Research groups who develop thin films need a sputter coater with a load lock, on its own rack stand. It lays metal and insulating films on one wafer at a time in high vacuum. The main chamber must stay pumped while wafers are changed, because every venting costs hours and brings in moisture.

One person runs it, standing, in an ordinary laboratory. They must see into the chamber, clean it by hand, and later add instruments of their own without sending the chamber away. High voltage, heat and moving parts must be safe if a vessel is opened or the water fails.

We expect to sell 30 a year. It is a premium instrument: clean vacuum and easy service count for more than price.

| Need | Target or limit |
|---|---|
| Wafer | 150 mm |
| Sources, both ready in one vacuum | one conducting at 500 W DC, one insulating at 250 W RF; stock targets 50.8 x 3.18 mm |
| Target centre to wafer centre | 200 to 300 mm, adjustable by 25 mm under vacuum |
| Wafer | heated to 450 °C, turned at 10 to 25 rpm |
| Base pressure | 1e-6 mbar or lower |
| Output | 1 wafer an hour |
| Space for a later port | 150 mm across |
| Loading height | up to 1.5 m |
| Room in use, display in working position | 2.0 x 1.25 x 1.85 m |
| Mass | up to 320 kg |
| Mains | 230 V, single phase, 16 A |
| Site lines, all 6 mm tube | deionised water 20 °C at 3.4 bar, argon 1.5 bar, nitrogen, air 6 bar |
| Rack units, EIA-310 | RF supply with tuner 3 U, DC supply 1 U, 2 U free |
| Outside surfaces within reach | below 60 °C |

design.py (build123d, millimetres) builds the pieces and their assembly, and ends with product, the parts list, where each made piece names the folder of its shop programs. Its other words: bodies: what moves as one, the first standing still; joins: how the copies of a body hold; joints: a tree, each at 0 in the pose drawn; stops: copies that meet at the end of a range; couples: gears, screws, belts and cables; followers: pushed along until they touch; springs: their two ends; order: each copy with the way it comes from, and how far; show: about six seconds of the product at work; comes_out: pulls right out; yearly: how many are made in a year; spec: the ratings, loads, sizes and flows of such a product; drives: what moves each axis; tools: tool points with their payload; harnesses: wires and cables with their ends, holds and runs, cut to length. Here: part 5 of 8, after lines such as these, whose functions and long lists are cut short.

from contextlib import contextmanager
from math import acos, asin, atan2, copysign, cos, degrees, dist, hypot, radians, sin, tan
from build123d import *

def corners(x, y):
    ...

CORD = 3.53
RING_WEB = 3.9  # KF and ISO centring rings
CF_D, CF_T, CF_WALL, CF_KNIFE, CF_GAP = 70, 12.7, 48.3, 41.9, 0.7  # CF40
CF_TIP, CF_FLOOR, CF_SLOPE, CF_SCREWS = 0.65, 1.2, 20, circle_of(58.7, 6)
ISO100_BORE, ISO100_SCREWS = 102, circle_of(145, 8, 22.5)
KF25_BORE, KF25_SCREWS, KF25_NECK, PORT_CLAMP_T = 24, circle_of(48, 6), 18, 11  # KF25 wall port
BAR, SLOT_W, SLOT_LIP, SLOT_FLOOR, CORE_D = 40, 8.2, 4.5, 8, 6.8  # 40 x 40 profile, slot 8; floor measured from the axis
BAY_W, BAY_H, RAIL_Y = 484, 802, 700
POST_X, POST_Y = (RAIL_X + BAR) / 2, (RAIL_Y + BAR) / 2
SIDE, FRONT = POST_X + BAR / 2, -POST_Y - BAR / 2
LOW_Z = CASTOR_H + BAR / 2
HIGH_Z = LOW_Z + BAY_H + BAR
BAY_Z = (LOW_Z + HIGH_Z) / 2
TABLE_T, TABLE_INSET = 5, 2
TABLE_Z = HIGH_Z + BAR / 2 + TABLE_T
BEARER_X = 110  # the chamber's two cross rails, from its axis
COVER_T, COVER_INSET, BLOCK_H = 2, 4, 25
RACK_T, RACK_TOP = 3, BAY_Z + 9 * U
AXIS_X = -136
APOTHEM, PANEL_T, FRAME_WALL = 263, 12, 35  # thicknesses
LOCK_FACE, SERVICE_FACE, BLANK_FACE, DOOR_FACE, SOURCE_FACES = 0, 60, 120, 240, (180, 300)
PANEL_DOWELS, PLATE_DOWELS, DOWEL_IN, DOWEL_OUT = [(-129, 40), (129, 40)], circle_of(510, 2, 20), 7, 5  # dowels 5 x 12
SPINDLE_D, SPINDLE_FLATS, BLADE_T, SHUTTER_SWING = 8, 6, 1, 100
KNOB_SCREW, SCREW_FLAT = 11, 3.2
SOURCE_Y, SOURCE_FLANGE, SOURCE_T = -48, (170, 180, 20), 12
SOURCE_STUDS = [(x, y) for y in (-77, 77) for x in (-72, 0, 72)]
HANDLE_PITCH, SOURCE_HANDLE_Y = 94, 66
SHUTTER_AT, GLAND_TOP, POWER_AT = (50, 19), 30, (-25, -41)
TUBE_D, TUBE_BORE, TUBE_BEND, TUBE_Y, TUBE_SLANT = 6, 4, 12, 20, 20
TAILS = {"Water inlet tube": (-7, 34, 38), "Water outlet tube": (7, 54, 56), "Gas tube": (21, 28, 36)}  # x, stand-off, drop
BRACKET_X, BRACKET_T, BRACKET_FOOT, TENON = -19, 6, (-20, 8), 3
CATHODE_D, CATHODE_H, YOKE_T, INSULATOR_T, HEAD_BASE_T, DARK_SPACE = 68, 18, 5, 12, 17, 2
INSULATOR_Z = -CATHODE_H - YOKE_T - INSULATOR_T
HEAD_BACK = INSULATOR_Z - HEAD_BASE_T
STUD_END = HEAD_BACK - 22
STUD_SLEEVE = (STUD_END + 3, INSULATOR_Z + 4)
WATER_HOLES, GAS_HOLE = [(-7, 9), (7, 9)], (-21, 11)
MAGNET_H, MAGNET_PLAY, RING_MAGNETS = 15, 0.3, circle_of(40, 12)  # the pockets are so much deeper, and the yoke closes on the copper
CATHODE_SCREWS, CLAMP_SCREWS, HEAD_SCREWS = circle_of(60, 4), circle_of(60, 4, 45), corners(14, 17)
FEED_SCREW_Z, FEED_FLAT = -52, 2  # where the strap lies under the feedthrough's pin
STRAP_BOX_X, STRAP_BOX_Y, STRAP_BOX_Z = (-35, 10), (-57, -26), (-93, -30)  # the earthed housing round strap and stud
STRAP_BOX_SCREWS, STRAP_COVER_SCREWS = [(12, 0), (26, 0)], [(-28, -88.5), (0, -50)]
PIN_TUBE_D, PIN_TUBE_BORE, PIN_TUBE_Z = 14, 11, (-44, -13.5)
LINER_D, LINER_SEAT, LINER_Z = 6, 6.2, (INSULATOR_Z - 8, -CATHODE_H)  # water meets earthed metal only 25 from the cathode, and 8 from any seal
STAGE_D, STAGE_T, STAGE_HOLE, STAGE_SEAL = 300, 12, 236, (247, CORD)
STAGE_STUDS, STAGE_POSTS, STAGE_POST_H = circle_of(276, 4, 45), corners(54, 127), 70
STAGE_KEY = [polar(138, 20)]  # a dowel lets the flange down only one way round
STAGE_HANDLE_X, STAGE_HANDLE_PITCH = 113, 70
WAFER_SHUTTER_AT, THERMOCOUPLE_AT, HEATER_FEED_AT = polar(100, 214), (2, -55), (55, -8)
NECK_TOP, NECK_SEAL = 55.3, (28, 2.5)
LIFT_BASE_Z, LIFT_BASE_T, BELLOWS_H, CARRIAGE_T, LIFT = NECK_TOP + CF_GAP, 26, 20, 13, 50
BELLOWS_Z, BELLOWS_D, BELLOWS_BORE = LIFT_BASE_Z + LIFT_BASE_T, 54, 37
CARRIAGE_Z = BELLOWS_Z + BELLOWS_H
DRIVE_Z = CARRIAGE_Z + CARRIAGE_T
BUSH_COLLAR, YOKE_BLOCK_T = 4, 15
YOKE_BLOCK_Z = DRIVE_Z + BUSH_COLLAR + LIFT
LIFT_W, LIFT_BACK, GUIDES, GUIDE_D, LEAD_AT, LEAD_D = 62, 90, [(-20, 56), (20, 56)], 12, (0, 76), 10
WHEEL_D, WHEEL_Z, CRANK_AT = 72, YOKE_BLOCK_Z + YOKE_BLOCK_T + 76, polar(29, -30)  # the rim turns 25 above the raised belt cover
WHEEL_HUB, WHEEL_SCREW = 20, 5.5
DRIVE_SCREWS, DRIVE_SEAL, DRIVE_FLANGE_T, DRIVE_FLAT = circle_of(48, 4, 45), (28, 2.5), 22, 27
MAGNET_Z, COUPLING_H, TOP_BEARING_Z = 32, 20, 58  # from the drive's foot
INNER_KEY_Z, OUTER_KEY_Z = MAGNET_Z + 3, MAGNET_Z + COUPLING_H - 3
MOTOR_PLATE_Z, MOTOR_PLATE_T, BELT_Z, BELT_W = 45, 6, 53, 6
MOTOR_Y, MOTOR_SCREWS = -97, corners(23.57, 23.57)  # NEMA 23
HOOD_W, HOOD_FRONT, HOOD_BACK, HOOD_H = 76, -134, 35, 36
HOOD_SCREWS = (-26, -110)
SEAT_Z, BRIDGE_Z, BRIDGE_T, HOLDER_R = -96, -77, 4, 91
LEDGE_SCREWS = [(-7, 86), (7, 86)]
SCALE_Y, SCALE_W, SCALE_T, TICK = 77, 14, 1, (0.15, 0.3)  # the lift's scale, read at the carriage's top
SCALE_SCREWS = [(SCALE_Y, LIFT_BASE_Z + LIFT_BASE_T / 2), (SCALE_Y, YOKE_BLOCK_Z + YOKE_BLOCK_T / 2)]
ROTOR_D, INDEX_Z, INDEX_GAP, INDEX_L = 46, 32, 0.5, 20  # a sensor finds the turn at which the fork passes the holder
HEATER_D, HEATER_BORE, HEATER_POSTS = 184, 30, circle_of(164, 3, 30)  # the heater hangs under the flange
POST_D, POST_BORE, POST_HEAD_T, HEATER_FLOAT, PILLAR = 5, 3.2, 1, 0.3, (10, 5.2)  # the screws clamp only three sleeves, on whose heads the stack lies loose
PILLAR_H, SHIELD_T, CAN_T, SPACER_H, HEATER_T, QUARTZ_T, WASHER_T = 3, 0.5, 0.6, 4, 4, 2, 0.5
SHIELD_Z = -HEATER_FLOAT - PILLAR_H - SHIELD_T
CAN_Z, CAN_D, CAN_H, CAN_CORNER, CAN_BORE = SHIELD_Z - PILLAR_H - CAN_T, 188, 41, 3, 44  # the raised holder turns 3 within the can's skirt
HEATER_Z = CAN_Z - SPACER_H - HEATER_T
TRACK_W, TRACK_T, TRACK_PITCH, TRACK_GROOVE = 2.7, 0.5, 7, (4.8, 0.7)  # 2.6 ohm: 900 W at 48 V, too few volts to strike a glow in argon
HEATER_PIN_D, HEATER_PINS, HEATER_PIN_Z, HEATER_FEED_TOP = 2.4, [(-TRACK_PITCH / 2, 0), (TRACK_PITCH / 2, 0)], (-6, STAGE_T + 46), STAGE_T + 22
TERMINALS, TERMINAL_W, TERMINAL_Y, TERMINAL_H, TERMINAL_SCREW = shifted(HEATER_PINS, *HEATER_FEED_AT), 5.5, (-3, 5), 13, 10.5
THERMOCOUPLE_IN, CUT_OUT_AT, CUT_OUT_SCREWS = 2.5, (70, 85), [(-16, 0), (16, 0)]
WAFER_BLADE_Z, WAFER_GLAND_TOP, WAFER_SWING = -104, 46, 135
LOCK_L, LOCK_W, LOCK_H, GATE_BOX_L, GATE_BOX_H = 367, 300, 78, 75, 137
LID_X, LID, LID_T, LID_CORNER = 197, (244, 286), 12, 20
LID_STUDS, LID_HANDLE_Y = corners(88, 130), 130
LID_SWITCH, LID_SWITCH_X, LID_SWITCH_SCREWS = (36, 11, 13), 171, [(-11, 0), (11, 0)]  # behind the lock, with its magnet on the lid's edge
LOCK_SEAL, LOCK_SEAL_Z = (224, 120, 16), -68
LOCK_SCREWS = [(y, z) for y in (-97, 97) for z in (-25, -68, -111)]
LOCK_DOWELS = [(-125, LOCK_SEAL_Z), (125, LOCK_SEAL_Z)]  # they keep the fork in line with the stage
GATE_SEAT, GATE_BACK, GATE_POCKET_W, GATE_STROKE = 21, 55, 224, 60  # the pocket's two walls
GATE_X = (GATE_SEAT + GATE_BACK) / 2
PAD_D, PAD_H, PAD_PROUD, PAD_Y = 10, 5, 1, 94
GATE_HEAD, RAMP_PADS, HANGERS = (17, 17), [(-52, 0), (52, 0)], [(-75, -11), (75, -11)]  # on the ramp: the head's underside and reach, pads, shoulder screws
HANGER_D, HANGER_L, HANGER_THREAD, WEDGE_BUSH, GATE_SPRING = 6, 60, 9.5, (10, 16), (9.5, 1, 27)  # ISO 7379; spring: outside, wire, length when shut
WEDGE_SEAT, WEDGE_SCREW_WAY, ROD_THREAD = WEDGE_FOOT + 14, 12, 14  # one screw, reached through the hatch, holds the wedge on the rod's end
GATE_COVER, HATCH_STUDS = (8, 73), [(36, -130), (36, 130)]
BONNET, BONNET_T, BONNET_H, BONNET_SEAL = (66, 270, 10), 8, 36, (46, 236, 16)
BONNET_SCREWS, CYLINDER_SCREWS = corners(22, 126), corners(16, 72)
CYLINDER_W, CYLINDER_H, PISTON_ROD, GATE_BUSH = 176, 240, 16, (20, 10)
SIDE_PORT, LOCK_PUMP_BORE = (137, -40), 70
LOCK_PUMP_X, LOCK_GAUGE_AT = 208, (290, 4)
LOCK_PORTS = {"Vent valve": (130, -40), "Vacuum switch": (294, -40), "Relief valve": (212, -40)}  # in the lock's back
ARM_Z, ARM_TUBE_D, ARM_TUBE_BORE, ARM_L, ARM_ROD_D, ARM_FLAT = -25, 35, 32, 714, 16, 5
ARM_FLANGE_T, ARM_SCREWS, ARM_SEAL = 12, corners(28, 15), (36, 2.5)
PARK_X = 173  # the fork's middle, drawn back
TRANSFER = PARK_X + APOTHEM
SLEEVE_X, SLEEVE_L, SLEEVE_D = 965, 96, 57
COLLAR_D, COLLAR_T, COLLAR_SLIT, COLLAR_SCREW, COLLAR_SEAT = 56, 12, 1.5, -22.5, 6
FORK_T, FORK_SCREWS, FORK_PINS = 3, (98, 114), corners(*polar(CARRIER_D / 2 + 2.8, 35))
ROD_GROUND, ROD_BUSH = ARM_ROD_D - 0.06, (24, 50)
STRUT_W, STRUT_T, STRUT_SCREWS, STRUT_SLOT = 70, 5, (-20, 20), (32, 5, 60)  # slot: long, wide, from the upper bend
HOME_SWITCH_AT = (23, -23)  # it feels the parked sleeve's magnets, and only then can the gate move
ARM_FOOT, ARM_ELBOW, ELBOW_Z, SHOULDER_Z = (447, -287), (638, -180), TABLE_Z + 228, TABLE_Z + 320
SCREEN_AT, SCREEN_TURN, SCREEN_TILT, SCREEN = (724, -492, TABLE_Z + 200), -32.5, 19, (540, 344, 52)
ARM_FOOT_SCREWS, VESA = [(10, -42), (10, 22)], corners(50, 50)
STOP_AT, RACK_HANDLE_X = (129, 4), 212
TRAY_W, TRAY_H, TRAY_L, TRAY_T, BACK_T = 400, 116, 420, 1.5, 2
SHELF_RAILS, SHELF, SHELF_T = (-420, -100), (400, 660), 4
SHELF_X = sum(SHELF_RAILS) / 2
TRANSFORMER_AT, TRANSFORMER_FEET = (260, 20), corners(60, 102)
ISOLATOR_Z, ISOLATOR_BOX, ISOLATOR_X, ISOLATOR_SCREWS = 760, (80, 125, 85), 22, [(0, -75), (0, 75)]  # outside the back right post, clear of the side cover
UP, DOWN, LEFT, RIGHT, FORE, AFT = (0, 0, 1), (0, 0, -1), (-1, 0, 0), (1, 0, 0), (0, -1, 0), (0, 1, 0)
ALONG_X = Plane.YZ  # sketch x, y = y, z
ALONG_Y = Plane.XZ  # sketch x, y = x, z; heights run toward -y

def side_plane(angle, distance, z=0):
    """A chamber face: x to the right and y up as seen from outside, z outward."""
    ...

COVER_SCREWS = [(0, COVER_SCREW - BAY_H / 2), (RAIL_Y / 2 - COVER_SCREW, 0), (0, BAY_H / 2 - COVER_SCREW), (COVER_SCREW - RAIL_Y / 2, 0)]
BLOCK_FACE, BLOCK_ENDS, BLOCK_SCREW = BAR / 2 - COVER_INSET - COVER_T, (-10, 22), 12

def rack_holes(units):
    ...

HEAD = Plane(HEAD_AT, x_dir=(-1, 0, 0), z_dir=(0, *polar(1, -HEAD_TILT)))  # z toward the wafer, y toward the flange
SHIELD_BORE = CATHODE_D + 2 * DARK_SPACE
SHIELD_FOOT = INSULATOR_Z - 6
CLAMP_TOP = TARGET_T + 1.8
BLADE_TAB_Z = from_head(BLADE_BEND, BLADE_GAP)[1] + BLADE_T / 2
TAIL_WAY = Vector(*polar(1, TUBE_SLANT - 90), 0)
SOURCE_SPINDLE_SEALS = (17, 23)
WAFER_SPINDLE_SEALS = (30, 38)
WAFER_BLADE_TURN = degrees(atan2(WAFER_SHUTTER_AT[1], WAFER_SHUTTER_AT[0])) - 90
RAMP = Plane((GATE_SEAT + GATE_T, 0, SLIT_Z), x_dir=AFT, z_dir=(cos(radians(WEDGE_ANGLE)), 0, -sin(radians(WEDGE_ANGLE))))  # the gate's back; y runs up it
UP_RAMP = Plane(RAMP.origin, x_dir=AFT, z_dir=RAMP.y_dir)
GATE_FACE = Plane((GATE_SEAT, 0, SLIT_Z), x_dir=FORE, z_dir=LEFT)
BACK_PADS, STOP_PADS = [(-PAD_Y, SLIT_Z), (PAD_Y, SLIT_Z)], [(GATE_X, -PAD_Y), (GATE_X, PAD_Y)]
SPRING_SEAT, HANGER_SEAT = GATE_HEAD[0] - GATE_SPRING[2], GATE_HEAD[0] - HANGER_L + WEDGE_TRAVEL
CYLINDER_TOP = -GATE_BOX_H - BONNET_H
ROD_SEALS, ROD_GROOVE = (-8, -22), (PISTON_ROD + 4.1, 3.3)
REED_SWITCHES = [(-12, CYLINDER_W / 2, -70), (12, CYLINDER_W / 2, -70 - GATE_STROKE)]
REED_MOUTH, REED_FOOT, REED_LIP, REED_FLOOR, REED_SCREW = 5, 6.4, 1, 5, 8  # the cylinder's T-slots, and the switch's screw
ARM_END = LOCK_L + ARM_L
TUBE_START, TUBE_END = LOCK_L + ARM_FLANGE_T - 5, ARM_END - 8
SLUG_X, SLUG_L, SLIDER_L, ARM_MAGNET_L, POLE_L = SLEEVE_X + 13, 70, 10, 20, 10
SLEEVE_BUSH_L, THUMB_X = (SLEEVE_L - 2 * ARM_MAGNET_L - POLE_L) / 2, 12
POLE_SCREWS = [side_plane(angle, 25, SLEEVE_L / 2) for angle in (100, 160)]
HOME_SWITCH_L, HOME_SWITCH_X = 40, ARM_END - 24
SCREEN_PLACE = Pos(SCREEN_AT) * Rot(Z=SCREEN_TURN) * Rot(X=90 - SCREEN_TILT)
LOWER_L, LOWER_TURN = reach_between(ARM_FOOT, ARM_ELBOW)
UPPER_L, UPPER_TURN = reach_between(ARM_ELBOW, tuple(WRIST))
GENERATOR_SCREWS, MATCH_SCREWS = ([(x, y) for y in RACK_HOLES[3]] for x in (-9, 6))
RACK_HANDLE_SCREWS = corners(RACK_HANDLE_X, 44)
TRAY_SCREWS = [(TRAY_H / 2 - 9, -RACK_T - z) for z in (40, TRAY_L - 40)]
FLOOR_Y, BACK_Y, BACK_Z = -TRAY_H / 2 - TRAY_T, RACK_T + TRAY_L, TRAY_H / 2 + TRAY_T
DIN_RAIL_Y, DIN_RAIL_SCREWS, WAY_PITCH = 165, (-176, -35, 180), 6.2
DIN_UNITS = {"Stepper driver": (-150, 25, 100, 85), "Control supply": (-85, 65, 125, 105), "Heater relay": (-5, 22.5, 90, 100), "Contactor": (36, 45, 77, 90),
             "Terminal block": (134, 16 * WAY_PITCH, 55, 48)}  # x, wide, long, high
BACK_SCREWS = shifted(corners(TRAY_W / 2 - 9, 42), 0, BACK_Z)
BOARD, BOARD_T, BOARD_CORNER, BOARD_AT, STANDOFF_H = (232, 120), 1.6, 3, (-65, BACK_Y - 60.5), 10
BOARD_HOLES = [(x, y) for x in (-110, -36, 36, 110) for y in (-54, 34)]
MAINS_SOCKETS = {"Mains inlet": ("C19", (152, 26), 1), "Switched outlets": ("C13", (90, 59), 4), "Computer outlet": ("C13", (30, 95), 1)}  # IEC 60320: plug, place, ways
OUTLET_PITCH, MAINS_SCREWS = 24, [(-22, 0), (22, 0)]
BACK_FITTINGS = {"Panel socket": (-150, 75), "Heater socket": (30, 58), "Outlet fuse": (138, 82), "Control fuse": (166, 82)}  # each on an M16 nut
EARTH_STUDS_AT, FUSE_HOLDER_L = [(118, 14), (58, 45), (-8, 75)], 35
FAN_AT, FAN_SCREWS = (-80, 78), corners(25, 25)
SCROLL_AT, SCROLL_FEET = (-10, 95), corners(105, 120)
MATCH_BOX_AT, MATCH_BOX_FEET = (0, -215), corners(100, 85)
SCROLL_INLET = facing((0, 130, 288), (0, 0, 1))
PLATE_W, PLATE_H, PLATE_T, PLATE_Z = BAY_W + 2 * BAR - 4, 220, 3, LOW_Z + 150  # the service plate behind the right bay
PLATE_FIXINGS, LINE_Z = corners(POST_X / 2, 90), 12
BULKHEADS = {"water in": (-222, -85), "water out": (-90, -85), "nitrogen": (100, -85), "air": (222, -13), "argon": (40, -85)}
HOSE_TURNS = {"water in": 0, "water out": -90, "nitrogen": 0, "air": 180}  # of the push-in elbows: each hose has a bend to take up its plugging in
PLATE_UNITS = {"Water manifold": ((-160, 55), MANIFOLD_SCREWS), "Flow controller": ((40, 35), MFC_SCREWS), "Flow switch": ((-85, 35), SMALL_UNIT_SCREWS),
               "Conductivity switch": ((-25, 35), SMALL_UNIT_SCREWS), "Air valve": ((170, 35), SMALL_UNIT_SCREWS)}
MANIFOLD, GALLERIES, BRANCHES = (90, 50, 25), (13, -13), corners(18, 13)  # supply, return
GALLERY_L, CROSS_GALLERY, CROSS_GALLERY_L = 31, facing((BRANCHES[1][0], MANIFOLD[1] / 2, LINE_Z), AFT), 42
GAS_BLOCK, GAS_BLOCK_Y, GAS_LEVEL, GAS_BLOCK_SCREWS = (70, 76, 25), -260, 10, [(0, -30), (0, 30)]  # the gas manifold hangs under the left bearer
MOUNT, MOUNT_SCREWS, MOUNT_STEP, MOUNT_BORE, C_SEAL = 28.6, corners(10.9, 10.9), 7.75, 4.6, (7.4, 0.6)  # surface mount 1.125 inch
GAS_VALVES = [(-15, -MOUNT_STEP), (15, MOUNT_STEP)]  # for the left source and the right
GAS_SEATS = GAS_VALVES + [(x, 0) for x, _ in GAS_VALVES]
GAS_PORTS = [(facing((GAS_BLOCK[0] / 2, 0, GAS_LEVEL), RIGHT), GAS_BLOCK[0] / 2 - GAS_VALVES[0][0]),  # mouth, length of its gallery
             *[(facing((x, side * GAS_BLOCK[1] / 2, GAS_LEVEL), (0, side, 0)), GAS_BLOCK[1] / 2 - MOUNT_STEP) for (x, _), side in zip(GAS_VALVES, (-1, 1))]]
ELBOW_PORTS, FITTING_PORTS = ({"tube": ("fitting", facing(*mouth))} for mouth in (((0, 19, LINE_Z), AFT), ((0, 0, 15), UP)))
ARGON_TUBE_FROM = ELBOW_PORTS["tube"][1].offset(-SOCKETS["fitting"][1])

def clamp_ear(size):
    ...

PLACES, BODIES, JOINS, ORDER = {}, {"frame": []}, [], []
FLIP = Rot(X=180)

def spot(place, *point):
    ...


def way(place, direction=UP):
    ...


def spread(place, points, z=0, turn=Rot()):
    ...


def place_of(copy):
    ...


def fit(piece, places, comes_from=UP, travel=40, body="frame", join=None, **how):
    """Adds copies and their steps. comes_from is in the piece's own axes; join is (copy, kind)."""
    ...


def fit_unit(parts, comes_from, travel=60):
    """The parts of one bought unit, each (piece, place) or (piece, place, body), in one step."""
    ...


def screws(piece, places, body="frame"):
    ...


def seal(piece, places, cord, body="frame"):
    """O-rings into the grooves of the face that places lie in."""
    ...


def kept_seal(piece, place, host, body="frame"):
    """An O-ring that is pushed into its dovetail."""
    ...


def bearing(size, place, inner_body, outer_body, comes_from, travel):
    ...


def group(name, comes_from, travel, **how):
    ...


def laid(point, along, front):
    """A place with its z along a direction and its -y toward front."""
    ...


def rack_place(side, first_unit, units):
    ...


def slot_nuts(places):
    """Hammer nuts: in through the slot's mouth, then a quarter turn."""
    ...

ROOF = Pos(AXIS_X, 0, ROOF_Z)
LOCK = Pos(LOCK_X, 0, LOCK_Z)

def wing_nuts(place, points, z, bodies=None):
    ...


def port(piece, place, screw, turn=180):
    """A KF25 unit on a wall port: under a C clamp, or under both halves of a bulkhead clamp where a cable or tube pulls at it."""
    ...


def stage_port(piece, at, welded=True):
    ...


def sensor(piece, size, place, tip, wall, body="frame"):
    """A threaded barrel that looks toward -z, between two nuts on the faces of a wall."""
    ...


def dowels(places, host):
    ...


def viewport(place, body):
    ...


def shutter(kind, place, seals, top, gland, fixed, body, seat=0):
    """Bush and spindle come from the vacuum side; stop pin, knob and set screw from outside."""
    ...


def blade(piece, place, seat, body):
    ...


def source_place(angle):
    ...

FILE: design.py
def assemble_source(name, angle):
    place = source_place(angle)
    head, feed, knob = place * HEAD.location, place * Pos(*POWER_AT), place * Pos(*SHUTTER_AT)
    screws("Stud M5x30", spread(place, SOURCE_STUDS, 22))
    kept_seal("Source O-ring", place, f"Source panel-{SOURCE_FACES.index(angle) + 1}")
    with group(f"{name} source", way(place), 200):
        flange = fit("Source flange", place)
        with group(f"{name} head base", way(place, DOWN), 20):
            base = fit("Head base", head)
            tubes = fit("Head tube", [place * Pos(x, 0) for x, _, _ in TAILS.values()], tuple(HEAD.y_dir), 20, join=(base, "braze"))
            bracket = fit("Head bracket", place * Pos(BRACKET_X, 0), tuple(HEAD.y_dir), 20, join=(base, "braze"))
        JOINS.extend([piece, flange, "braze"] for piece in (*tubes, bracket))
        gland = fit("Source gland", knob, UP, 20, join=(flange, "braze"))
        tails = {tail: fit(tail, place * Pos(TAILS[tail][0], TUBE_Y) * Rot(Z=TUBE_SLANT), UP, 20, join=(flange, "braze")) for tail in TAILS}
        for tail, (x, out, drop) in TAILS.items():
            end = place * laid(Vector(x, TUBE_Y, out) + TAIL_WAY * drop, TAIL_WAY, UP)
            parts = [("Gas union", end)] if tail == "Gas tube" else [("Quick coupling", end), ("Coupling sleeve", end * Pos(0, 0, 16))]
            JOINS.append([fit_unit(parts, way(end), 12)[0], tails[tail], "crimp"])  # compression ferrule

        with group(f"{name} cathode", way(head), 45):
            fit("Cathode", head)
            magnets = [fit("Centre magnet", head * Pos(0, 0, -CATHODE_H), DOWN), *fit("Ring magnet", spread(head, RING_MAGNETS, -CATHODE_H), DOWN)]
            fit("Water baffle", head * Pos(0, 0, -CATHODE_H), DOWN)
            seal("O-ring 51x1.5", head * Pos(0, 0, -CATHODE_H) * FLIP, 1.5)
            yoke = fit("Magnet yoke", head, DOWN)
            JOINS.extend([magnet, yoke, "magnet"] for magnet in magnets)
            fit("Power stud", head, DOWN)
            with group(f"{name} insulator", way(head, DOWN), 60):
                insulator = fit("Insulator", head)
                fit("Stud sleeve", head * Pos(0, 0, STUD_SLEEVE[0]), DOWN, 10, join=(insulator, "press"))
                fit("Water liner", spread(head, WATER_HOLES, LINER_Z[0]), UP, 25, join=(insulator, "press"))
                seal("O-ring 6x1.5", spread(head, WATER_HOLES, INSULATOR_Z + INSULATOR_T) + spread(head, WATER_HOLES, INSULATOR_Z, FLIP), 1.5)
            screws("Vented cap screw M3x16", spread(head, CATHODE_SCREWS, INSULATOR_Z + 7, FLIP))
        screws("Vented cap screw M3x25", spread(head, HEAD_SCREWS, HEAD_BACK, FLIP))
        with group(f"{name} strap housing", way(place, FORE), 30, path=[way(head, (0, 0, STUD_END - HEAD_BACK - 1)), way(place, (0, -40, 0))]):
            housing = fit("Strap housing", place)
            fit("Pin tube", feed * Pos(0, 0, PIN_TUBE_Z[0]), UP, 8, join=(housing, "press"))
        fit("Vented cap screw M3x8", spread(head, STRAP_BOX_SCREWS, HEAD_BACK - 2.5, FLIP))
        fit("Target", head)
        fit("Target clamp", head)
        screws("Vented sunk screw M3x10", spread(head, CLAMP_SCREWS, CLAMP_TOP))
        fit("Earth shield", head, UP, 60)
        screws("Vented button screw M3x6", [head * Pos(side * (SHIELD_BORE + 3) / 2, 0, SHIELD_FOOT + 3) * Rot(Y=90 * side) for side in (-1, 1)])

        seal("O-ring 14x1.5", feed * Pos(0, 0, SOURCE_T), 1.5)
        fit("Thin nut M12", feed * FLIP, AFT, 30)
        fit("Power feedthrough", feed, UP, 80)
        fit("Power strap", place, FORE, 20)
        screws("Vented button screw M3x6", [head * Pos(0, 0, STUD_END - 1) * FLIP, feed * Pos(0, -FEED_FLAT - 1, FEED_SCREW_Z) * Rot(X=90)])
        cover = place * ALONG_Y.location * Pos(0, 0, -STRAP_BOX_Y[0])
        fit("Strap cover", cover, UP, 10)
        screws("Vented button screw M3x6", spread(cover, STRAP_COVER_SCREWS, 1))
        shutter("Source", knob, SOURCE_SPINDLE_SEALS, GLAND_TOP, gland, "frame", f"{name} shutter")
        blade("Source blade", place, knob * Pos(0, 0, BLADE_TAB_Z - BLADE_T), f"{name} shutter")
        fit("Bridge handle", place * Pos(0, SOURCE_HANDLE_Y, SOURCE_T))
        fit("Cap screw M5x12", spread(place, [(side * HANDLE_PITCH / 2, SOURCE_HANDLE_Y) for side in (-1, 1)], SOURCE_T + 6))
    wing_nuts(place, SOURCE_STUDS, SOURCE_T)


# ---------------------------------------------------------------- stage
DRIVE = ROOF * Pos(0, 0, DRIVE_Z)
LEAD = ROOF * Pos(*LEAD_AT)
MOTOR = DRIVE * Pos(0, MOTOR_Y, MOTOR_PLATE_Z)
WAFER_KNOB = ROOF * Pos(*WAFER_SHUTTER_AT) * Rot(Z=WAFER_BLADE_TURN)


def assemble_lift():
    base = fit("Lift base", ROOF * Pos(0, 0, LIFT_BASE_Z))
    fit("Bellows", ROOF * Pos(0, 0, BELLOWS_Z), join=(base, "weld"))  # micro-plasma edge welds in the bore, without filler: to this lip, then to the carriage's
    with group("carriage", UP, 40):
        carriage = fit("Lift carriage", ROOF * Pos(0, 0, CARRIAGE_Z), body="carriage")
        fit("Guide bush", spread(ROOF, GUIDES, CARRIAGE_Z), UP, 40, "carriage", (carriage, "press"))
        fit("Lift nut", LEAD * Pos(0, 0, CARRIAGE_Z), DOWN, 20, "carriage", (carriage, "press"))
    fit("Guide rod", spread(ROOF, GUIDES), UP, 60)
    screws("Cap screw M5x20", spread(ROOF, GUIDES, LIFT_BASE_Z + 5, FLIP))
    lower = bearing("688", LEAD * Pos(0, 0, BELLOWS_Z - 5), "hand wheel", "frame", UP, 8)
    screw = fit("Lift screw", LEAD, UP, 50, "hand wheel")  # run through its nut, then pressed home with an anvil under the inner ring
    with group("lift top", UP, 125):  # pressed on by its inner ring, with the screw's foot on the anvil
        top = fit("Lift top", ROOF * Pos(0, 0, YOKE_BLOCK_Z))
        upper = bearing("688", LEAD * Pos(0, 0, YOKE_BLOCK_Z), "hand wheel", "frame", DOWN, 8)
    JOINS.extend([[lower[0], screw, "press"], [upper[0], screw, "press"], [lower[1], base, "press"], [upper[1], top, "press"]])
    screws("Cap screw M5x16", spread(ROOF, GUIDES, YOKE_BLOCK_Z + YOKE_BLOCK_T - 5))
    side = ROOF * ALONG_X.offset(LIFT_W / 2).location
    fit("Washer M3", spread(side, SCALE_SCREWS), UP, 5)
    fit("Lift scale", side * Pos(0, 0, WASHER_T), UP, 10)
    screws("Button screw M3x6", spread(side, SCALE_SCREWS, WASHER_T + SCALE_T))
    fit("Hand wheel", LEAD * Pos(0, 0, WHEEL_Z), UP, 30, "hand wheel")
    fit("Set screw M4x6", LEAD * Pos(0, -SCREW_FLAT - 6, WHEEL_Z + WHEEL_SCREW) * Rot(X=90), UP, 12, "hand wheel")
    fit("Crank grip", LEAD * Pos(*CRANK_AT, WHEEL_Z + 20), UP, 12, "hand wheel")
    fit("Copper gasket", ROOF * Pos(0, 0, NECK_TOP - CF_TIP), DOWN, 10)
    fit("Stage neck", ROOF, DOWN, 10)
    screws("Cap screw M6x25", spread(ROOF, CF_SCREWS, NECK_TOP - CF_T, FLIP))


def assemble_drive():
    with group("inner rotor", UP, 220):
        shaft = fit("Stage shaft", ROOF, body="stage")
        lower = bearing("6801", DRIVE, "stage", "carriage", UP, 70)
        fit("Long spacer", DRIVE * Pos(0, 0, 5), UP, 70, "stage")
        fit("Dowel 2.5x16", DRIVE * Pos(0, 8, INNER_KEY_Z) * Rot(X=90), UP, 20, "stage", (shaft, "press"))
        fit("Inner magnet", DRIVE * Pos(0, 0, MAGNET_Z), UP, 40, "stage")
        fit("Short spacer", DRIVE * Pos(0, 0, MAGNET_Z + COUPLING_H), UP, 20, "stage")
        upper = bearing("6801", DRIVE * Pos(0, 0, TOP_BEARING_Z), "stage", "carriage", UP, 20)
        fit("Shaft washer", DRIVE * Pos(0, 0, TOP_BEARING_Z + 5), UP, 10, "stage")
        screws("Vented button screw M5x10", DRIVE * Pos(0, 0, TOP_BEARING_Z + 6), "stage")
    JOINS.extend([ring[0], shaft, "press"] for ring in (lower, upper))
    seal("O-ring 28x2.5", DRIVE, 2.5, "carriage")
    housing = fit("Drive housing", DRIVE, UP, 80, "carriage")
    screws("Cap screw M4x20", spread(DRIVE, DRIVE_SCREWS, DRIVE_FLANGE_T - 9), "carriage")
    with group("motor bracket", FORE, 20):
        fit("Motor bracket", DRIVE, body="carriage")
        sensor("Index sensor", 5, DRIVE * Pos(0, 0, INDEX_Z) * ALONG_Y.location, ROTOR_D / 2 + INDEX_GAP, (DRIVE_FLAT, DRIVE_FLAT + 8), "carriage")
    screws("Cap screw M4x16", [DRIVE * Pos(x, -DRIVE_FLAT - 8, 12) * Rot(X=90) for x in (-6, 6)], "carriage")
    plate = DRIVE * Pos(0, 0, MOTOR_PLATE_Z)
    fit("Motor plate", plate, UP, 40, "carriage")
    screws("Sunk screw M4x12", spread(plate, [(x, -DRIVE_FLAT - 4) for x in (-6, 6)], MOTOR_PLATE_T), "carriage")
    with group("outer rotor", UP, 60):
        rotor = fit("Drive rotor", DRIVE, body="stage")
        fit("Stage pulley", DRIVE * Pos(0, 0, BELT_Z), UP, 15, "stage", (rotor, "press"))  # on the bare rotor, before its bearings
        upper = bearing("6805", DRIVE * Pos(0, 0, MAGNET_Z + COUPLING_H + 2), "carriage", "stage", DOWN, 50)
        fit("Dowel 2.5x6", DRIVE * Pos(0, 6.1 - ROTOR_D / 2, OUTER_KEY_Z) * Rot(X=90), UP, 10, "stage", (rotor, "press"))
        fit("Outer magnet", DRIVE * Pos(0, 0, MAGNET_Z), DOWN, 40, "stage", (rotor, "glue"))  # turns the inner magnet through the can
        lower = bearing("6805", DRIVE * Pos(0, 0, DRIVE_FLANGE_T + 1), "carriage", "stage", DOWN, 20)
    JOINS.extend([ring[1], rotor, "press"] for ring in (lower, upper))
    fit("Circlip 25", DRIVE * Pos(0, 0, MAGNET_Z + COUPLING_H + 9), UP, 15, "carriage", (housing, "snap"))
    fit_unit([("Motor case", MOTOR, "carriage"), ("Motor shaft", MOTOR, "motor")], DOWN, 25)
    screws("Cap screw M4x12", spread(MOTOR, MOTOR_SCREWS, MOTOR_PLATE_T), "carriage")
    fit("Motor pulley", DRIVE * Pos(0, MOTOR_Y, BELT_Z), UP, 20, "motor")
    fit("Set screw M3x4", DRIVE * Pos(0, MOTOR_Y - 6.7, BELT_Z + BELT_W + 4.5) * Rot(X=90), UP, 8, "motor")
    fit("Belt", DRIVE * Pos(0, 0, BELT_Z), body="carriage", in_place="wound")
    fit("Belt cover", plate, UP, 45, "carriage")
    screws("Button screw M3x6", [plate * Pos(side * HOOD_W / 2, y, 3.5) * Rot(Y=90 * side) for side in (-1, 1) for y in HOOD_SCREWS], "carriage")


def assemble_heater():
    for terminal in spread(ROOF, TERMINALS, HEATER_Z + TRACK_T):
        fit("Heater terminal", terminal, DOWN, 10)
        fit("Set screw M2.5x3", terminal * Pos(0, HEATER_PIN_D / 2 + 3, TERMINAL_SCREW) * Rot(X=-90), UP, 6)
    fit("Heater pillar", spread(ROOF, HEATER_POSTS, SHIELD_Z + SHIELD_T), DOWN, 10)
    fit("Heat shield", ROOF * Pos(0, 0, SHIELD_Z), DOWN, 20)
    fit("Heater pillar", spread(ROOF, HEATER_POSTS, SHIELD_Z - PILLAR_H), DOWN, 10)
    fit("Heater can", ROOF * Pos(0, 0, CAN_Z), DOWN, 20)
    fit("Heater spacer", spread(ROOF, HEATER_POSTS, CAN_Z - SPACER_H), DOWN, 15)
    fit("Heater plate", ROOF * Pos(0, 0, HEATER_Z), DOWN, 20)
    fit("Heater element", ROOF * Pos(0, 0, HEATER_Z), DOWN, 20)
    screws("Vented cap screw M2.5x5", spread(ROOF, TERMINALS, HEATER_Z, FLIP))
    fit("Heater window", ROOF * Pos(0, 0, HEATER_Z - QUARTZ_T), DOWN, 20)
    fit("Heater sleeve", spread(ROOF, HEATER_POSTS), DOWN, 25)
    screws("Vented button screw M3x25", spread(ROOF, HEATER_POSTS, HEATER_Z - QUARTZ_T - POST_HEAD_T, FLIP))


def assemble_stage():
    screws("Stud M5x30", spread(ROOF, STAGE_STUDS, 20))
    seal("O-ring 247x3.53", ROOF, CORD)
    dowels(spread(ROOF, STAGE_KEY), "Top plate-1")
    with group("stage", UP, 140):
        fit("Stage flange", ROOF)
        fit("Stage post", spread(ROOF, STAGE_POSTS, STAGE_T), UP, 10)
        gland = stage_port("Wafer gland", WAFER_SHUTTER_AT, welded=False)
        stage_port("Thermocouple feedthrough", THERMOCOUPLE_AT)
        stage_port("Heater feedthrough", HEATER_FEED_AT)
        fit("Cut-out", ROOF * Pos(*CUT_OUT_AT, STAGE_T), UP, 20)
        screws("Button screw M3x6", spread(ROOF * Pos(*CUT_OUT_AT), CUT_OUT_SCREWS, STAGE_T + 1))
        wire_stage()
        for turn in (0, 180):
            handle = ROOF * Rot(Z=turn) * Pos(STAGE_HANDLE_X, 0, STAGE_T)
            fit("Stage handle", handle)
            screws("Sunk screw M5x14", spread(handle, [(0, side * STAGE_HANDLE_PITCH / 2) for side in (-1, 1)], 8))
        shutter("Wafer", WAFER_KNOB, WAFER_SPINDLE_SEALS, WAFER_GLAND_TOP, gland, "frame", "wafer shutter", STAGE_T)
        seal("O-ring 28x2.5", ROOF * Pos(0, 0, STAGE_T), 2.5)
        with group("lift", UP, 40):
            assemble_lift()
        fit("Neck nut", ROOF * FLIP, UP, 15)
        assemble_heater()
        assemble_drive()
        with group("holder", DOWN, 20):
            fit("Holder bridge", ROOF * Pos(0, 0, BRIDGE_Z), body="stage")
            ledges = fit("Holder ledge", [ROOF * Pos(0, 0, SEAT_Z) * Rot(Z=turn) for turn in (0, 180)], DOWN, 10, "stage")
            screws("Vented sunk screw M3x10", spread(ROOF, [(x, side * y) for x, y in LEDGE_SCREWS for side in (-1, 1)], BRIDGE_Z + BRIDGE_T), "stage")
        fit("Shaft washer", ROOF * Pos(0, 0, BRIDGE_Z) * FLIP, UP, 10, "stage")
        screws("Vented button screw M5x10", ROOF * Pos(0, 0, BRIDGE_Z - 1) * FLIP, "stage")
        carrier = fit("Carrier", ROOF * Pos(0, 0, SEAT_Z), body="stage", path=[[0, 0, 6], [200, 0, 0]])
        JOINS.extend([carrier, ledge, "rests"] for ledge in ledges)
        fit("Wafer", ROOF * Pos(0, 0, SEAT_Z + 1), body="stage", join=(carrier, "rests"), path=[[0, 0, 7], [200, 0, 0]])
        blade("Wafer blade", WAFER_KNOB * Pos(0, 0, WAFER_BLADE_Z), WAFER_KNOB * Pos(0, 0, WAFER_BLADE_Z - BLADE_T), "wafer shutter")
    wing_nuts(ROOF, STAGE_STUDS, STAGE_T)


# ---------------------------------------------------------------- load lock
ARM = LOCK * Pos(0, 0, ARM_Z) * ALONG_X.location
LID_PLACE = LOCK * Pos(LID_X, 0)
LID_NUTS = [f"lid nut {k + 1}" for k in range(len(LID_STUDS))]

def assemble_gate():
    ramp, up_ramp = LOCK * RAMP.location, LOCK * UP_RAMP.location
    wedge = fit("Gate wedge", LOCK, body="gate")
    fit("Gate pad", spread(ramp, RAMP_PADS) + spread(LOCK * ALONG_X.location, BACK_PADS, GATE_BACK, FLIP), DOWN, 10, "gate", (wedge, "press"))
    fit("Wedge bush", spread(up_ramp, HANGERS, SPRING_SEAT - WEDGE_BUSH[1]), UP, 45, "gate", (wedge, "press"))
    fit("Gate spring", spread(up_ramp, HANGERS, SPRING_SEAT), UP, 30, "gate")
    with group("gate plate", way(up_ramp), 45):
        gate = fit("Gate", LOCK, body="gate plate")
        fit("Gate pad", spread(LOCK, STOP_PADS, -PAD_H), UP, 10, "gate plate", (gate, "press"))
        kept_seal("Gate O-ring", LOCK * GATE_FACE.location, gate, "gate plate")
    fit("Shoulder screw", spread(up_ramp, HANGERS, GATE_HEAD[0], FLIP), UP, HANGER_L + 5, "gate plate")


def behind_lock(x, z, y=LOCK_W / 2):
    return LOCK * laid((x, y, z), AFT, DOWN)


def lid_switch(piece, place, body="frame"):
    fit(piece, place, UP, 20, body)
    screws("Cap screw M4x20", spread(place, LID_SWITCH_SCREWS, LID_SWITCH[2]), body)


def assemble_lock():
    bonnet, cylinder = LOCK * Pos(GATE_X, 0, -GATE_BOX_H), LOCK * Pos(GATE_X, 0, CYLINDER_TOP)
    with group("lock", RIGHT, 60, path=[[DOWEL_OUT + 1, 0, 0], [0, 0, 40], [80, 0, 0]]):
        body = fit("Lock body", LOCK)
        with group("gate valve", DOWN, 150):
            housing = fit("Gate bonnet", bonnet)
            fit("O-ring 16x2.5", bonnet * Pos(0, 0, ROD_SEALS[0]), UP, 25)
            fit("O-ring 16x2.5", bonnet * Pos(0, 0, ROD_SEALS[1]), DOWN, 25)
            fit("Gate bush", bonnet * Pos(0, 0, BONNET_T - GATE_BUSH[1]), UP, 15, join=(housing, "press"))
            seal("Bonnet O-ring", bonnet * Pos(0, 0, BONNET_T), CORD)
            fit_unit([("Gate cylinder", cylinder), ("Gate piston", cylinder, "gate"), *[("Reed switch", cylinder * Pos(at)) for at in REED_SWITCHES]], DOWN, 150)
            fit("Set screw M2.5x3", [switch * Pos(0, 3 - REED_FLOOR, REED_SCREW) * Rot(X=-90) for switch in PLACES["Reed switch"]], UP, 10)
            fit("Cap screw M6x25", spread(cylinder, CYLINDER_SCREWS, -14, FLIP), UP, CYLINDER_H + 20)
        screws("Sunk screw M6x20", spread(bonnet, BONNET_SCREWS, 0, FLIP))
        fit("Rod bush", ARM * Pos(0, 0, LOCK_L - ROD_BUSH[1]), UP, 60, join=(body, "press"))
        seal("Lock O-ring", LOCK * Pos(0, 0, LOCK_SEAL_Z) * ALONG_X.location * FLIP, CORD)
        dowels(spread(LOCK * ALONG_X.location, LOCK_DOWELS, 0, FLIP), body)
    fit("Vented cap screw M6x25", spread(LOCK * ALONG_X.location, LOCK_SCREWS, -PANEL_T, FLIP), UP, 100)

    side = LOCK * ALONG_Y.location * Pos(*SIDE_PORT, LOCK_W / 2)
    fit("Centring ring KF25", side, UP, 10)
    fit("Port blank", side * Pos(0, 0, RING_WEB), UP, 10)
    fit("Port clamp", side, UP, 20)
    screws("Button screw M5x20", spread(side, KF25_SCREWS[::3], PORT_CLAMP_T))
    for piece, at in LOCK_PORTS.items():
        port(piece, behind_lock(*at), "Button screw M5x20")
    port("Lock gauge", LOCK * Pos(*LOCK_GAUGE_AT, -LOCK_H) * Rot(Z=90) * FLIP, "Button screw M5x20", -90)
    lid_switch("Lid switch", behind_lock(LID_SWITCH_X, -LID_T / 2))
    under = LOCK * Pos(LOCK_PUMP_X, 0, -LOCK_H)
    pump = under * Pos(0, 0, -RING_WEB)
    fit("Centring ring ISO63", under * FLIP, UP, 10)
    fit_unit([("Lock turbo", pump), ("Lock turbo band", pump * Pos(0, 0, -108)), ("Lock turbo plate", pump), ("Lock turbo drive", pump), ("Lock turbo fan", pump),
              ("Lock turbo valve", pump * side_plane(-22, 0, -86).location)], DOWN, 30)
    claws = [under * Rot(Z=45 + 90 * k) * Pos(55, 0) * FLIP for k in range(4)]
    fit("Wall claw", claws, RIGHT, 8)
    heads = [claw * Pos(0, 0, 22) for claw in claws]
    fit("Cap screw M8x35", heads[:2], path=[[0, 0, -35], [0, 140, 0]])
    fit("Cap screw M8x35", heads[2:], path=[[0, 0, -36], [10, 0, 0], [0, -140, 0]])


def assemble_arm():
    with group("transfer rod", RIGHT, 120):
        bar = fit("Transfer rod", ARM, body="arm")
        fit("Rod slider", ARM * Pos(0, 0, SLUG_X), UP, 90, "arm", (bar, "press"))
        fit("Rod magnet", ARM * Pos(0, 0, SLUG_X + SLIDER_L), UP, 90, "arm")
        fit("Rod pole", ARM * Pos(0, 0, SLUG_X + SLIDER_L + ARM_MAGNET_L), UP, 90, "arm")
        fit("Rod magnet", ARM * Pos(0, 0, SLUG_X + SLIDER_L + ARM_MAGNET_L + POLE_L), UP, 90, "arm")
        fit("Rod slider", ARM * Pos(0, 0, SLUG_X + SLUG_L - SLIDER_L), UP, 90, "arm", (bar, "press"))
        fit("Rod washer", ARM * Pos(0, 0, SLUG_X + SLUG_L), UP, 10, "arm")
        screws("Vented cap screw M6x12", ARM * Pos(0, 0, SLUG_X + SLUG_L + 1.6), "arm")
    fork = LOCK * Pos(PARK_X, 0, ARM_Z - ARM_FLAT)
    with group("fork", UP, 60, path=[[0, 0, -3], [0, 50, 0], [0, 0, 60]]):
        tines = fit("Fork", fork, body="arm")
        fit("Fork pin", spread(fork, FORK_PINS), UP, 8, "arm", (tines, "press"))
    screws("Cap screw M4x12", spread(fork, [(x, 0) for x in FORK_SCREWS], ARM_FLAT + ARM_ROD_D / 2 - 4), "arm")
    seal("O-ring 36x2.5", ARM * Pos(0, 0, LOCK_L), 2.5)
    with group("transfer tube", RIGHT, ARM_L):
        tube = fit("Transfer tube", ARM * Pos(0, 0, TUBE_START))
        fit("Arm flange", ARM * Pos(0, 0, LOCK_L), DOWN, 10, join=(tube, "weld"))
        fit("Tube plug", ARM * Pos(0, 0, TUBE_END), UP, 20, join=(tube, "weld"))
    screws("Cap screw M5x20", spread(ARM, ARM_SCREWS, LOCK_L + ARM_FLANGE_T))
    collar = ARM * Pos(0, 0, SLEEVE_X - TRANSFER - COLLAR_T)
    fit("Stop collar", collar, UP, 600, join=(tube, "clamp"))
    screws("Cap screw M4x16", collar * Pos(COLLAR_SCREW, COLLAR_SEAT, COLLAR_T / 2) * Rot(X=-90))
    place = ARM * Pos(0, 0, SLEEVE_X) * Rot(Z=35)
    with group("sleeve", RIGHT, 140):
        sleeve = fit("Arm sleeve", place, body="arm")
        fit("Sleeve bush", place, DOWN, 30, "arm", (sleeve, "press"))
        fit("Sleeve magnet", place * Pos(0, 0, SLEEVE_BUSH_L), UP, 100, "arm")  # drags the rod's magnets through the tube's wall
        fit("Sleeve pole", place * Pos(0, 0, SLEEVE_BUSH_L + ARM_MAGNET_L), UP, 100, "arm")
        fit("Sleeve magnet", place * Pos(0, 0, SLEEVE_BUSH_L + ARM_MAGNET_L + POLE_L), UP, 100, "arm")
        fit("Sleeve bush", place * Pos(0, 0, SLEEVE_L - SLEEVE_BUSH_L), UP, 30, "arm", (sleeve, "press"))
        fit("Thumb screw", place * Pos(0, ARM_TUBE_D / 2 + 0.3, THUMB_X) * Rot(X=-90), UP, 15, "arm")
        fit("Set screw M2.5x3", [place * seat.offset(2.95).location for seat in POLE_SCREWS], UP, 6, "arm")
    fit("Tube cap", ARM * Pos(0, 0, ARM_END), UP, 25)
    feet = [laid((SIDE, y, HIGH_Z), RIGHT, DOWN) for y in STRUT_SCREWS]
    slot_nuts(feet)
    with group("strut", RIGHT, 40):
        fit("Arm strut", LOCK)
        sensor("Home switch", 8, ARM * Pos(*HOME_SWITCH_AT), HOME_SWITCH_X, (ARM_END, ARM_END + STRUT_T))
    screws("Button screw M6x16", [foot * Pos(0, 0, STRUT_T) for foot in feet])
    fit("Washer M8", ARM * Pos(0, 0, ARM_END + STRUT_T))
    screws("Button screw M8x20", ARM * Pos(0, 0, ARM_END + STRUT_T + 1.6))


def close_lock():
    with group("gate", UP, 70):
        assemble_gate()
    fit("Vented cap screw M6x25", LOCK * Pos(GATE_X, 0, WEDGE_SEAT), UP, 80, "gate")
    screws("Stud M5x30", spread(LOCK, HATCH_STUDS, 20) + spread(LID_PLACE, LID_STUDS, 20))
    seal("Bonnet O-ring", LOCK * Pos(GATE_X, 0), CORD)
    fit("Gate cover", LOCK)
    wing_nuts(LOCK, HATCH_STUDS, LID_T)
    seal("Lid O-ring", LID_PLACE, CORD)
    with group("lid", UP, 40):
        fit("Lock lid", LID_PLACE, body="lid")
        viewport(LID_PLACE * Pos(0, 0, LID_T), "lid")
        fit("Bridge handle", spread(LID_PLACE, [(0, -LID_HANDLE_Y), (0, LID_HANDLE_Y)], LID_T), body="lid")
        fit("Cap screw M5x12", spread(LID_PLACE, corners(HANDLE_PITCH / 2, LID_HANDLE_Y), LID_T + 6), body="lid")
        lid_switch("Lid magnet", behind_lock(LID_SWITCH_X, LID_T / 2, LID[1] / 2), "lid")
    wing_nuts(LID_PLACE, LID_STUDS, LID_T, LID_NUTS)


# ---------------------------------------------------------------- pumps, services, racks, covers, display
MAIN_TURBO = Pos(AXIS_X, 0, TABLE_Z - RING_WEB)
SHELF_TOP = Pos(SHELF_X, 0, LOW_Z + BAR / 2 + SHELF_T)
SERVICE_PLATE = laid((POST_X / 2, -FRONT, PLATE_Z), FORE, DOWN)


def kf_clamp(size, face, *flanges):
    halves = [face * Pos(0, 0, RING_WEB / 2) * Rot(Z=turn) for turn in (0, 180)]
    JOINS.extend([half, flange, "clamp"] for half in fit(f"Clamp KF{size}", halves, AFT, size + 8) for flange in flanges)
    screws("Cap screw M4x12", [half * Pos(clamp_ear(size), 6) * Rot(X=-90) for half in halves])


def assemble_services():
    fit("Centring ring ISO100", Pos(AXIS_X, 0, TABLE_Z) * FLIP, UP, 60)
    fit_unit([("Main turbo", MAIN_TURBO), ("Main turbo fan", MAIN_TURBO)], DOWN)
    for seat in spread(MAIN_TURBO, ISO100_SCREWS, -12, FLIP):
        fit("Washer M8", seat, UP, 66)
        fit("Cap screw M8x30", seat * Pos(0, 0, 1.6), UP, 58)
    for piece, at, feet in (("Matching network", MATCH_BOX_AT, MATCH_BOX_FEET), ("Scroll pump", SCROLL_AT, SCROLL_FEET)):
        fit(piece, SHELF_TOP * Pos(*at))
        screws("Cap screw M6x20", spread(SHELF_TOP * Pos(*at), feet, 8))
        fit("Nut M6", spread(SHELF_TOP * Pos(*at), feet, -SHELF_T, FLIP), UP, 45)
    inlet = SHELF_TOP * Pos(*SCROLL_AT) * Pos(SCROLL_INLET.origin)
    fit("Centring ring KF25", inlet, UP, 10)
    valves = fit("Foreline valves", inlet * Pos(0, 0, RING_WEB))
    kf_clamp(25, inlet, valves, "Scroll pump-1")

    fixings = spread(SERVICE_PLATE, PLATE_FIXINGS, 0, FLIP * Rot(Z=90))
    slot_nuts(fixings)
    with group("service plate", AFT, 140):
        fit("Service plate", SERVICE_PLATE)
        unions = {name: fit("Bulkhead union", SERVICE_PLATE * Pos(*BULKHEADS[name]) * Rot(Z=turn), UP, 25) for name, turn in HOSE_TURNS.items()}
        argon = fit("Gas bulkhead", SERVICE_PLATE * Pos(*BULKHEADS["argon"]), UP, 35)
        fit("Bulkhead nut", spread(SERVICE_PLATE, BULKHEADS.values(), -PLATE_T, FLIP), UP, 35)
        tube = fit("Argon tube", place_of(argon) * ARGON_TUBE_FROM.location, UP, 12, join=(argon, "crimp"))  # compression ferrules at both ends
        for piece, (at, holes) in PLATE_UNITS.items():
            place = SERVICE_PLATE * Pos(*at) * Rot(Z=90)
            if piece == "Flow controller":
                fit(piece, place, RIGHT, 12, join=(tube, "crimp"))  # it slides down the plate onto the tube
            else:
                fit(piece, place)
            screws("Button screw M4x10", spread(place, holes, -PLATE_T, FLIP))
        [manifold] = PLACES["Water manifold"]
        fit("Tube fitting", spread(manifold * ALONG_X.location, [(y, LINE_Z) for y in GALLERIES], -MANIFOLD[0] / 2, FLIP) + spread(manifold, BRANCHES, MANIFOLD[2]), UP, 8)
        fit("Gallery plug", manifold * CROSS_GALLERY.location, UP, 8)
        fit("Y fitting", Pos(spot(place_of(unions["nitrogen"]) * ELBOW_PORTS["tube"][1].location)), UP, 12, join=(unions["nitrogen"], "crimp"))  # the port's collet bites the stem
    screws("Button screw M6x14", [place * Pos(0, 0, PLATE_T) for place in fixings])


def assemble_gas_valves():
    place = Pos(AXIS_X - BEARER_X, GAS_BLOCK_Y, HIGH_Z - BAR / 2) * FLIP
    face = place * Pos(0, 0, GAS_BLOCK[2])
    slot_nuts(spread(place, GAS_BLOCK_SCREWS, 0, Rot(Z=90)))
    with group("gas valves", DOWN, 30):
        fit("Gas manifold", place)
        fit("Gas fitting", [place * mouth.location for mouth, _ in GAS_PORTS], UP, 8)
        fit("C-seal", spread(face, GAS_SEATS, -C_SEAL[1]), UP, 5)
        for at, turn in zip(GAS_VALVES, (180, 0)):
            fit("Gas valve", face * Pos(*at) * Rot(Z=turn), UP, 10)
            fit("Cap screw M4x12", spread(face * Pos(*at), MOUNT_SCREWS, 6), UP, 80)
    screws("Cap screw M6x35", spread(face, GAS_BLOCK_SCREWS))


def assemble_transformer():
    place = Pos(*TRANSFORMER_AT, LOW_Z + BAR / 2)
    slot_nuts(spread(place, TRANSFORMER_FEET, 0, Rot(Z=90)))
    fit("Heater transformer", place)
    screws("Cap screw M6x12", spread(place, TRANSFORMER_FEET, 2))


ISOLATOR_PLACE = laid((SIDE, POST_Y, ISOLATOR_Z), RIGHT, DOWN)
ISOLATOR_KNOB = ISOLATOR_PLACE * Pos(ISOLATOR_X, 0, ISOLATOR_BOX[2])


def assemble_isolator():
    slot_nuts(spread(ISOLATOR_PLACE, ISOLATOR_SCREWS, 0, Rot(Z=90)))
    fit_unit([("Isolator", ISOLATOR_PLACE), ("Isolator knob", ISOLATOR_KNOB, "isolator")], RIGHT)
    screws("Button screw M6x14", spread(ISOLATOR_PLACE, ISOLATOR_SCREWS, 4))


CONTROL = rack_place(1, 0, 3)
FLOOR, BACK = CONTROL * Pos(0, FLOOR_Y) * Rot(X=-90), CONTROL * Pos(0, FLOOR_Y, -BACK_Y)
OUTSIDE = Pos(0, 0, -BACK_T) * Rot(Y=180)


def assemble_control_back():
    fit("Control back", BACK)
    for piece, (_, at, _) in MAINS_SOCKETS.items():
        fit(piece, BACK * Pos(*at) * OUTSIDE, UP, 25)
        screws("Cap screw M3x8", spread(BACK * Pos(*at) * OUTSIDE, MAINS_SCREWS, 3))
    for piece, at in BACK_FITTINGS.items():
        fit(piece, BACK * Pos(*at) * OUTSIDE)
    fit("Bulkhead nut", spread(BACK, BACK_FITTINGS.values()))
    fit("Earth stud", spread(BACK, EARTH_STUDS_AT[:2]) + spread(BACK, EARTH_STUDS_AT[2:], 0, OUTSIDE), UP, 12)
    fit("Nut M6", spread(BACK, EARTH_STUDS_AT[:2], 0, OUTSIDE) + spread(BACK, EARTH_STUDS_AT[2:]), UP, 12)
    fit("Fan", BACK * Pos(*FAN_AT))
    screws("Button screw M4x10", spread(BACK * Pos(*FAN_AT), FAN_SCREWS, 0, OUTSIDE))


def control_cover(place):
    fit("Control cover", place, AFT, 25)
    screws("Button screw M3x6", [place * Pos(side * (TRAY_W / 2 + TRAY_T), y, z) * Rot(Y=90 * side) for side in (-1, 1) for y, z in TRAY_SCREWS])


def assemble_racks():
    with group("control chassis", FORE, TRAY_L + 20):
        fit("Control panel", CONTROL)
        fit("Control wall", [CONTROL, CONTROL * Rot(Z=180)], DOWN)
        fit("Rack handle", spread(CONTROL, [(-RACK_HANDLE_X, 0), (RACK_HANDLE_X, 0)]))
        screws("Button screw M5x12", spread(CONTROL, RACK_HANDLE_SCREWS, -RACK_T - TRAY_T, FLIP))
        fit_unit([("Stop body", CONTROL * Pos(*STOP_AT)), ("Stop button", CONTROL * Pos(*STOP_AT), "stop button")], FORE)
        fit("Stop nut", CONTROL * Pos(*STOP_AT, -RACK_T) * FLIP, UP, 50)
        control_cover(CONTROL * Rot(Z=180))
        din_rail = fit("DIN rail", FLOOR * Pos(0, DIN_RAIL_Y))
        screws("Button screw M3x4", spread(FLOOR, [(x, DIN_RAIL_Y) for x in DIN_RAIL_SCREWS], 1))
        board = FLOOR * Pos(*BOARD_AT)
        fit("Standoff", spread(board, BOARD_HOLES), UP, TRAY_H)
        fit("Control board", board * Pos(0, 0, STANDOFF_H), UP, TRAY_H)
        fit("Button screw M3x6", spread(board, BOARD_HOLES, STANDOFF_H + BOARD_T), UP, TRAY_H)
        with group("control back", AFT, 60):
            assemble_control_back()
        screws("Button screw M3x6", spread(BACK, BACK_SCREWS, 0, OUTSIDE))
        for piece, (x, *_) in DIN_UNITS.items():
            fit(piece, FLOOR * Pos(x, DIN_RAIL_Y), UP, 20, join=(din_rail, "snap"))
        wire_chassis()
        control_cover(CONTROL)
    screws("Button screw M6x12", spread(CONTROL, rack_holes(3)))

    place = rack_place(1, 3, 3)
    with group("RF units", FORE, 400):
        fit_unit([("RF generator", place), ("Generator display", place * Pos(-162, 10, 1)),
                  *[("Generator key", key) for key in spread(place, [(-193 + 20.5 * k, -24) for k in range(4)] + [(-97, 20), (-97, -7), (-45, 20)], 1)]], FORE)
        fit("Rack adapter", place)
        fit_unit([("Match controller", place), ("Controller display", place * Pos(79, 11, 1)),
                  *[("Controller key", key) for key in spread(place, [(48 + 20.5 * k, -22) for k in range(4)] + [(x, y) for x in (144, 167, 181, 196) for y in (22, -6)], 1)]], AFT)
        screws("Black screw M4x8", spread(place, GENERATOR_SCREWS + MATCH_SCREWS))
    screws("Button screw M6x12", spread(place, rack_holes(3)))

    place = rack_place(1, 6, 1)
    fit_unit([("DC supply", place), ("DC switch", place * Pos(-195, 0, 3)), *[("DC knob", place * Pos(x, 1, 3)) for x in (53, 174)],
              *[("DC display", place * Pos(x, 8, 3)) for x in (91, 139)], *[("DC handle", place * Pos(x, 0)) for x in (-220, 220)]], FORE, 450)
    screws("Button screw M6x12", spread(place, rack_holes(1)))


def fit_covers():
    for side, first, units in ((-1, 0, 1), (-1, 1, 1), (-1, 2, 8), (-1, 10, 8), (1, 7, 3), (1, 10, 8)):
        fit(f"Rack blank {units}U", rack_place(side, first, units))
        screws("Button screw M6x12", spread(rack_place(side, first, units), rack_holes(units)))
    for side in (-1, 1):
        out = (side, 0, 0)
        middle = laid((side * POST_X, 0, BAY_Z), out, DOWN)
        blocks = [middle * Rot(Z=90 * k) * Pos(0, -reach / 2) * Rot(X=-90) for k, reach in enumerate((BAY_H, RAIL_Y) * 2)]
        slot_nuts([place * Pos(BLOCK_SCREW, 0) for place in blocks])
        fit("Cover block", blocks)
        fit("Cap screw M6x35", [place * Pos(BLOCK_SCREW, 0, BLOCK_H) for place in blocks])
        cover = middle * Pos(0, 0, BAR / 2 - COVER_INSET - COVER_T)
        fit("Side cover", cover)
        screws("Cap screw M6x12", spread(cover, COVER_SCREWS, COVER_T))


def assemble_display():
    foot = Pos(*ARM_FOOT, TABLE_Z)
    fit_unit([("Display base", foot), ("Display lower arm", foot * Rot(Z=LOWER_TURN), "lower arm"),
              ("Display upper arm", Pos(*ARM_ELBOW, ELBOW_Z) * Rot(Z=UPPER_TURN), "upper arm"),
              ("Display head", SCREEN_PLACE, "display")], UP)
    fit("Button screw M8x20", spread(foot, ARM_FOOT_SCREWS, -TABLE_T, FLIP), UP, 2 * BAR)
    fit_unit([("Computer", SCREEN_PLACE, "display"), ("Computer screen", SCREEN_PLACE * Pos(0, SCREEN[1] / 2 - 152, -1), "display")], way(SCREEN_PLACE))
    screws("Button screw M4x10", spread(SCREEN_PLACE, VESA, -SCREEN[2] - 3, FLIP), "display")


# ---------------------------------------------------------------- wiring and hoses
HARNESSES = []
MOTOR_NETS = ("A+", "A-", "B+", "B-")
MAINS_AMPS, HEATER_AMPS, PRIMARY_AMPS = 14.5, 18.6, 4.1
COLOURS = {"L": "brown", "N": "blue", "PE": "green-yellow", "+": "red", "GND": "black", "": "white"}  # by the start of the net's name
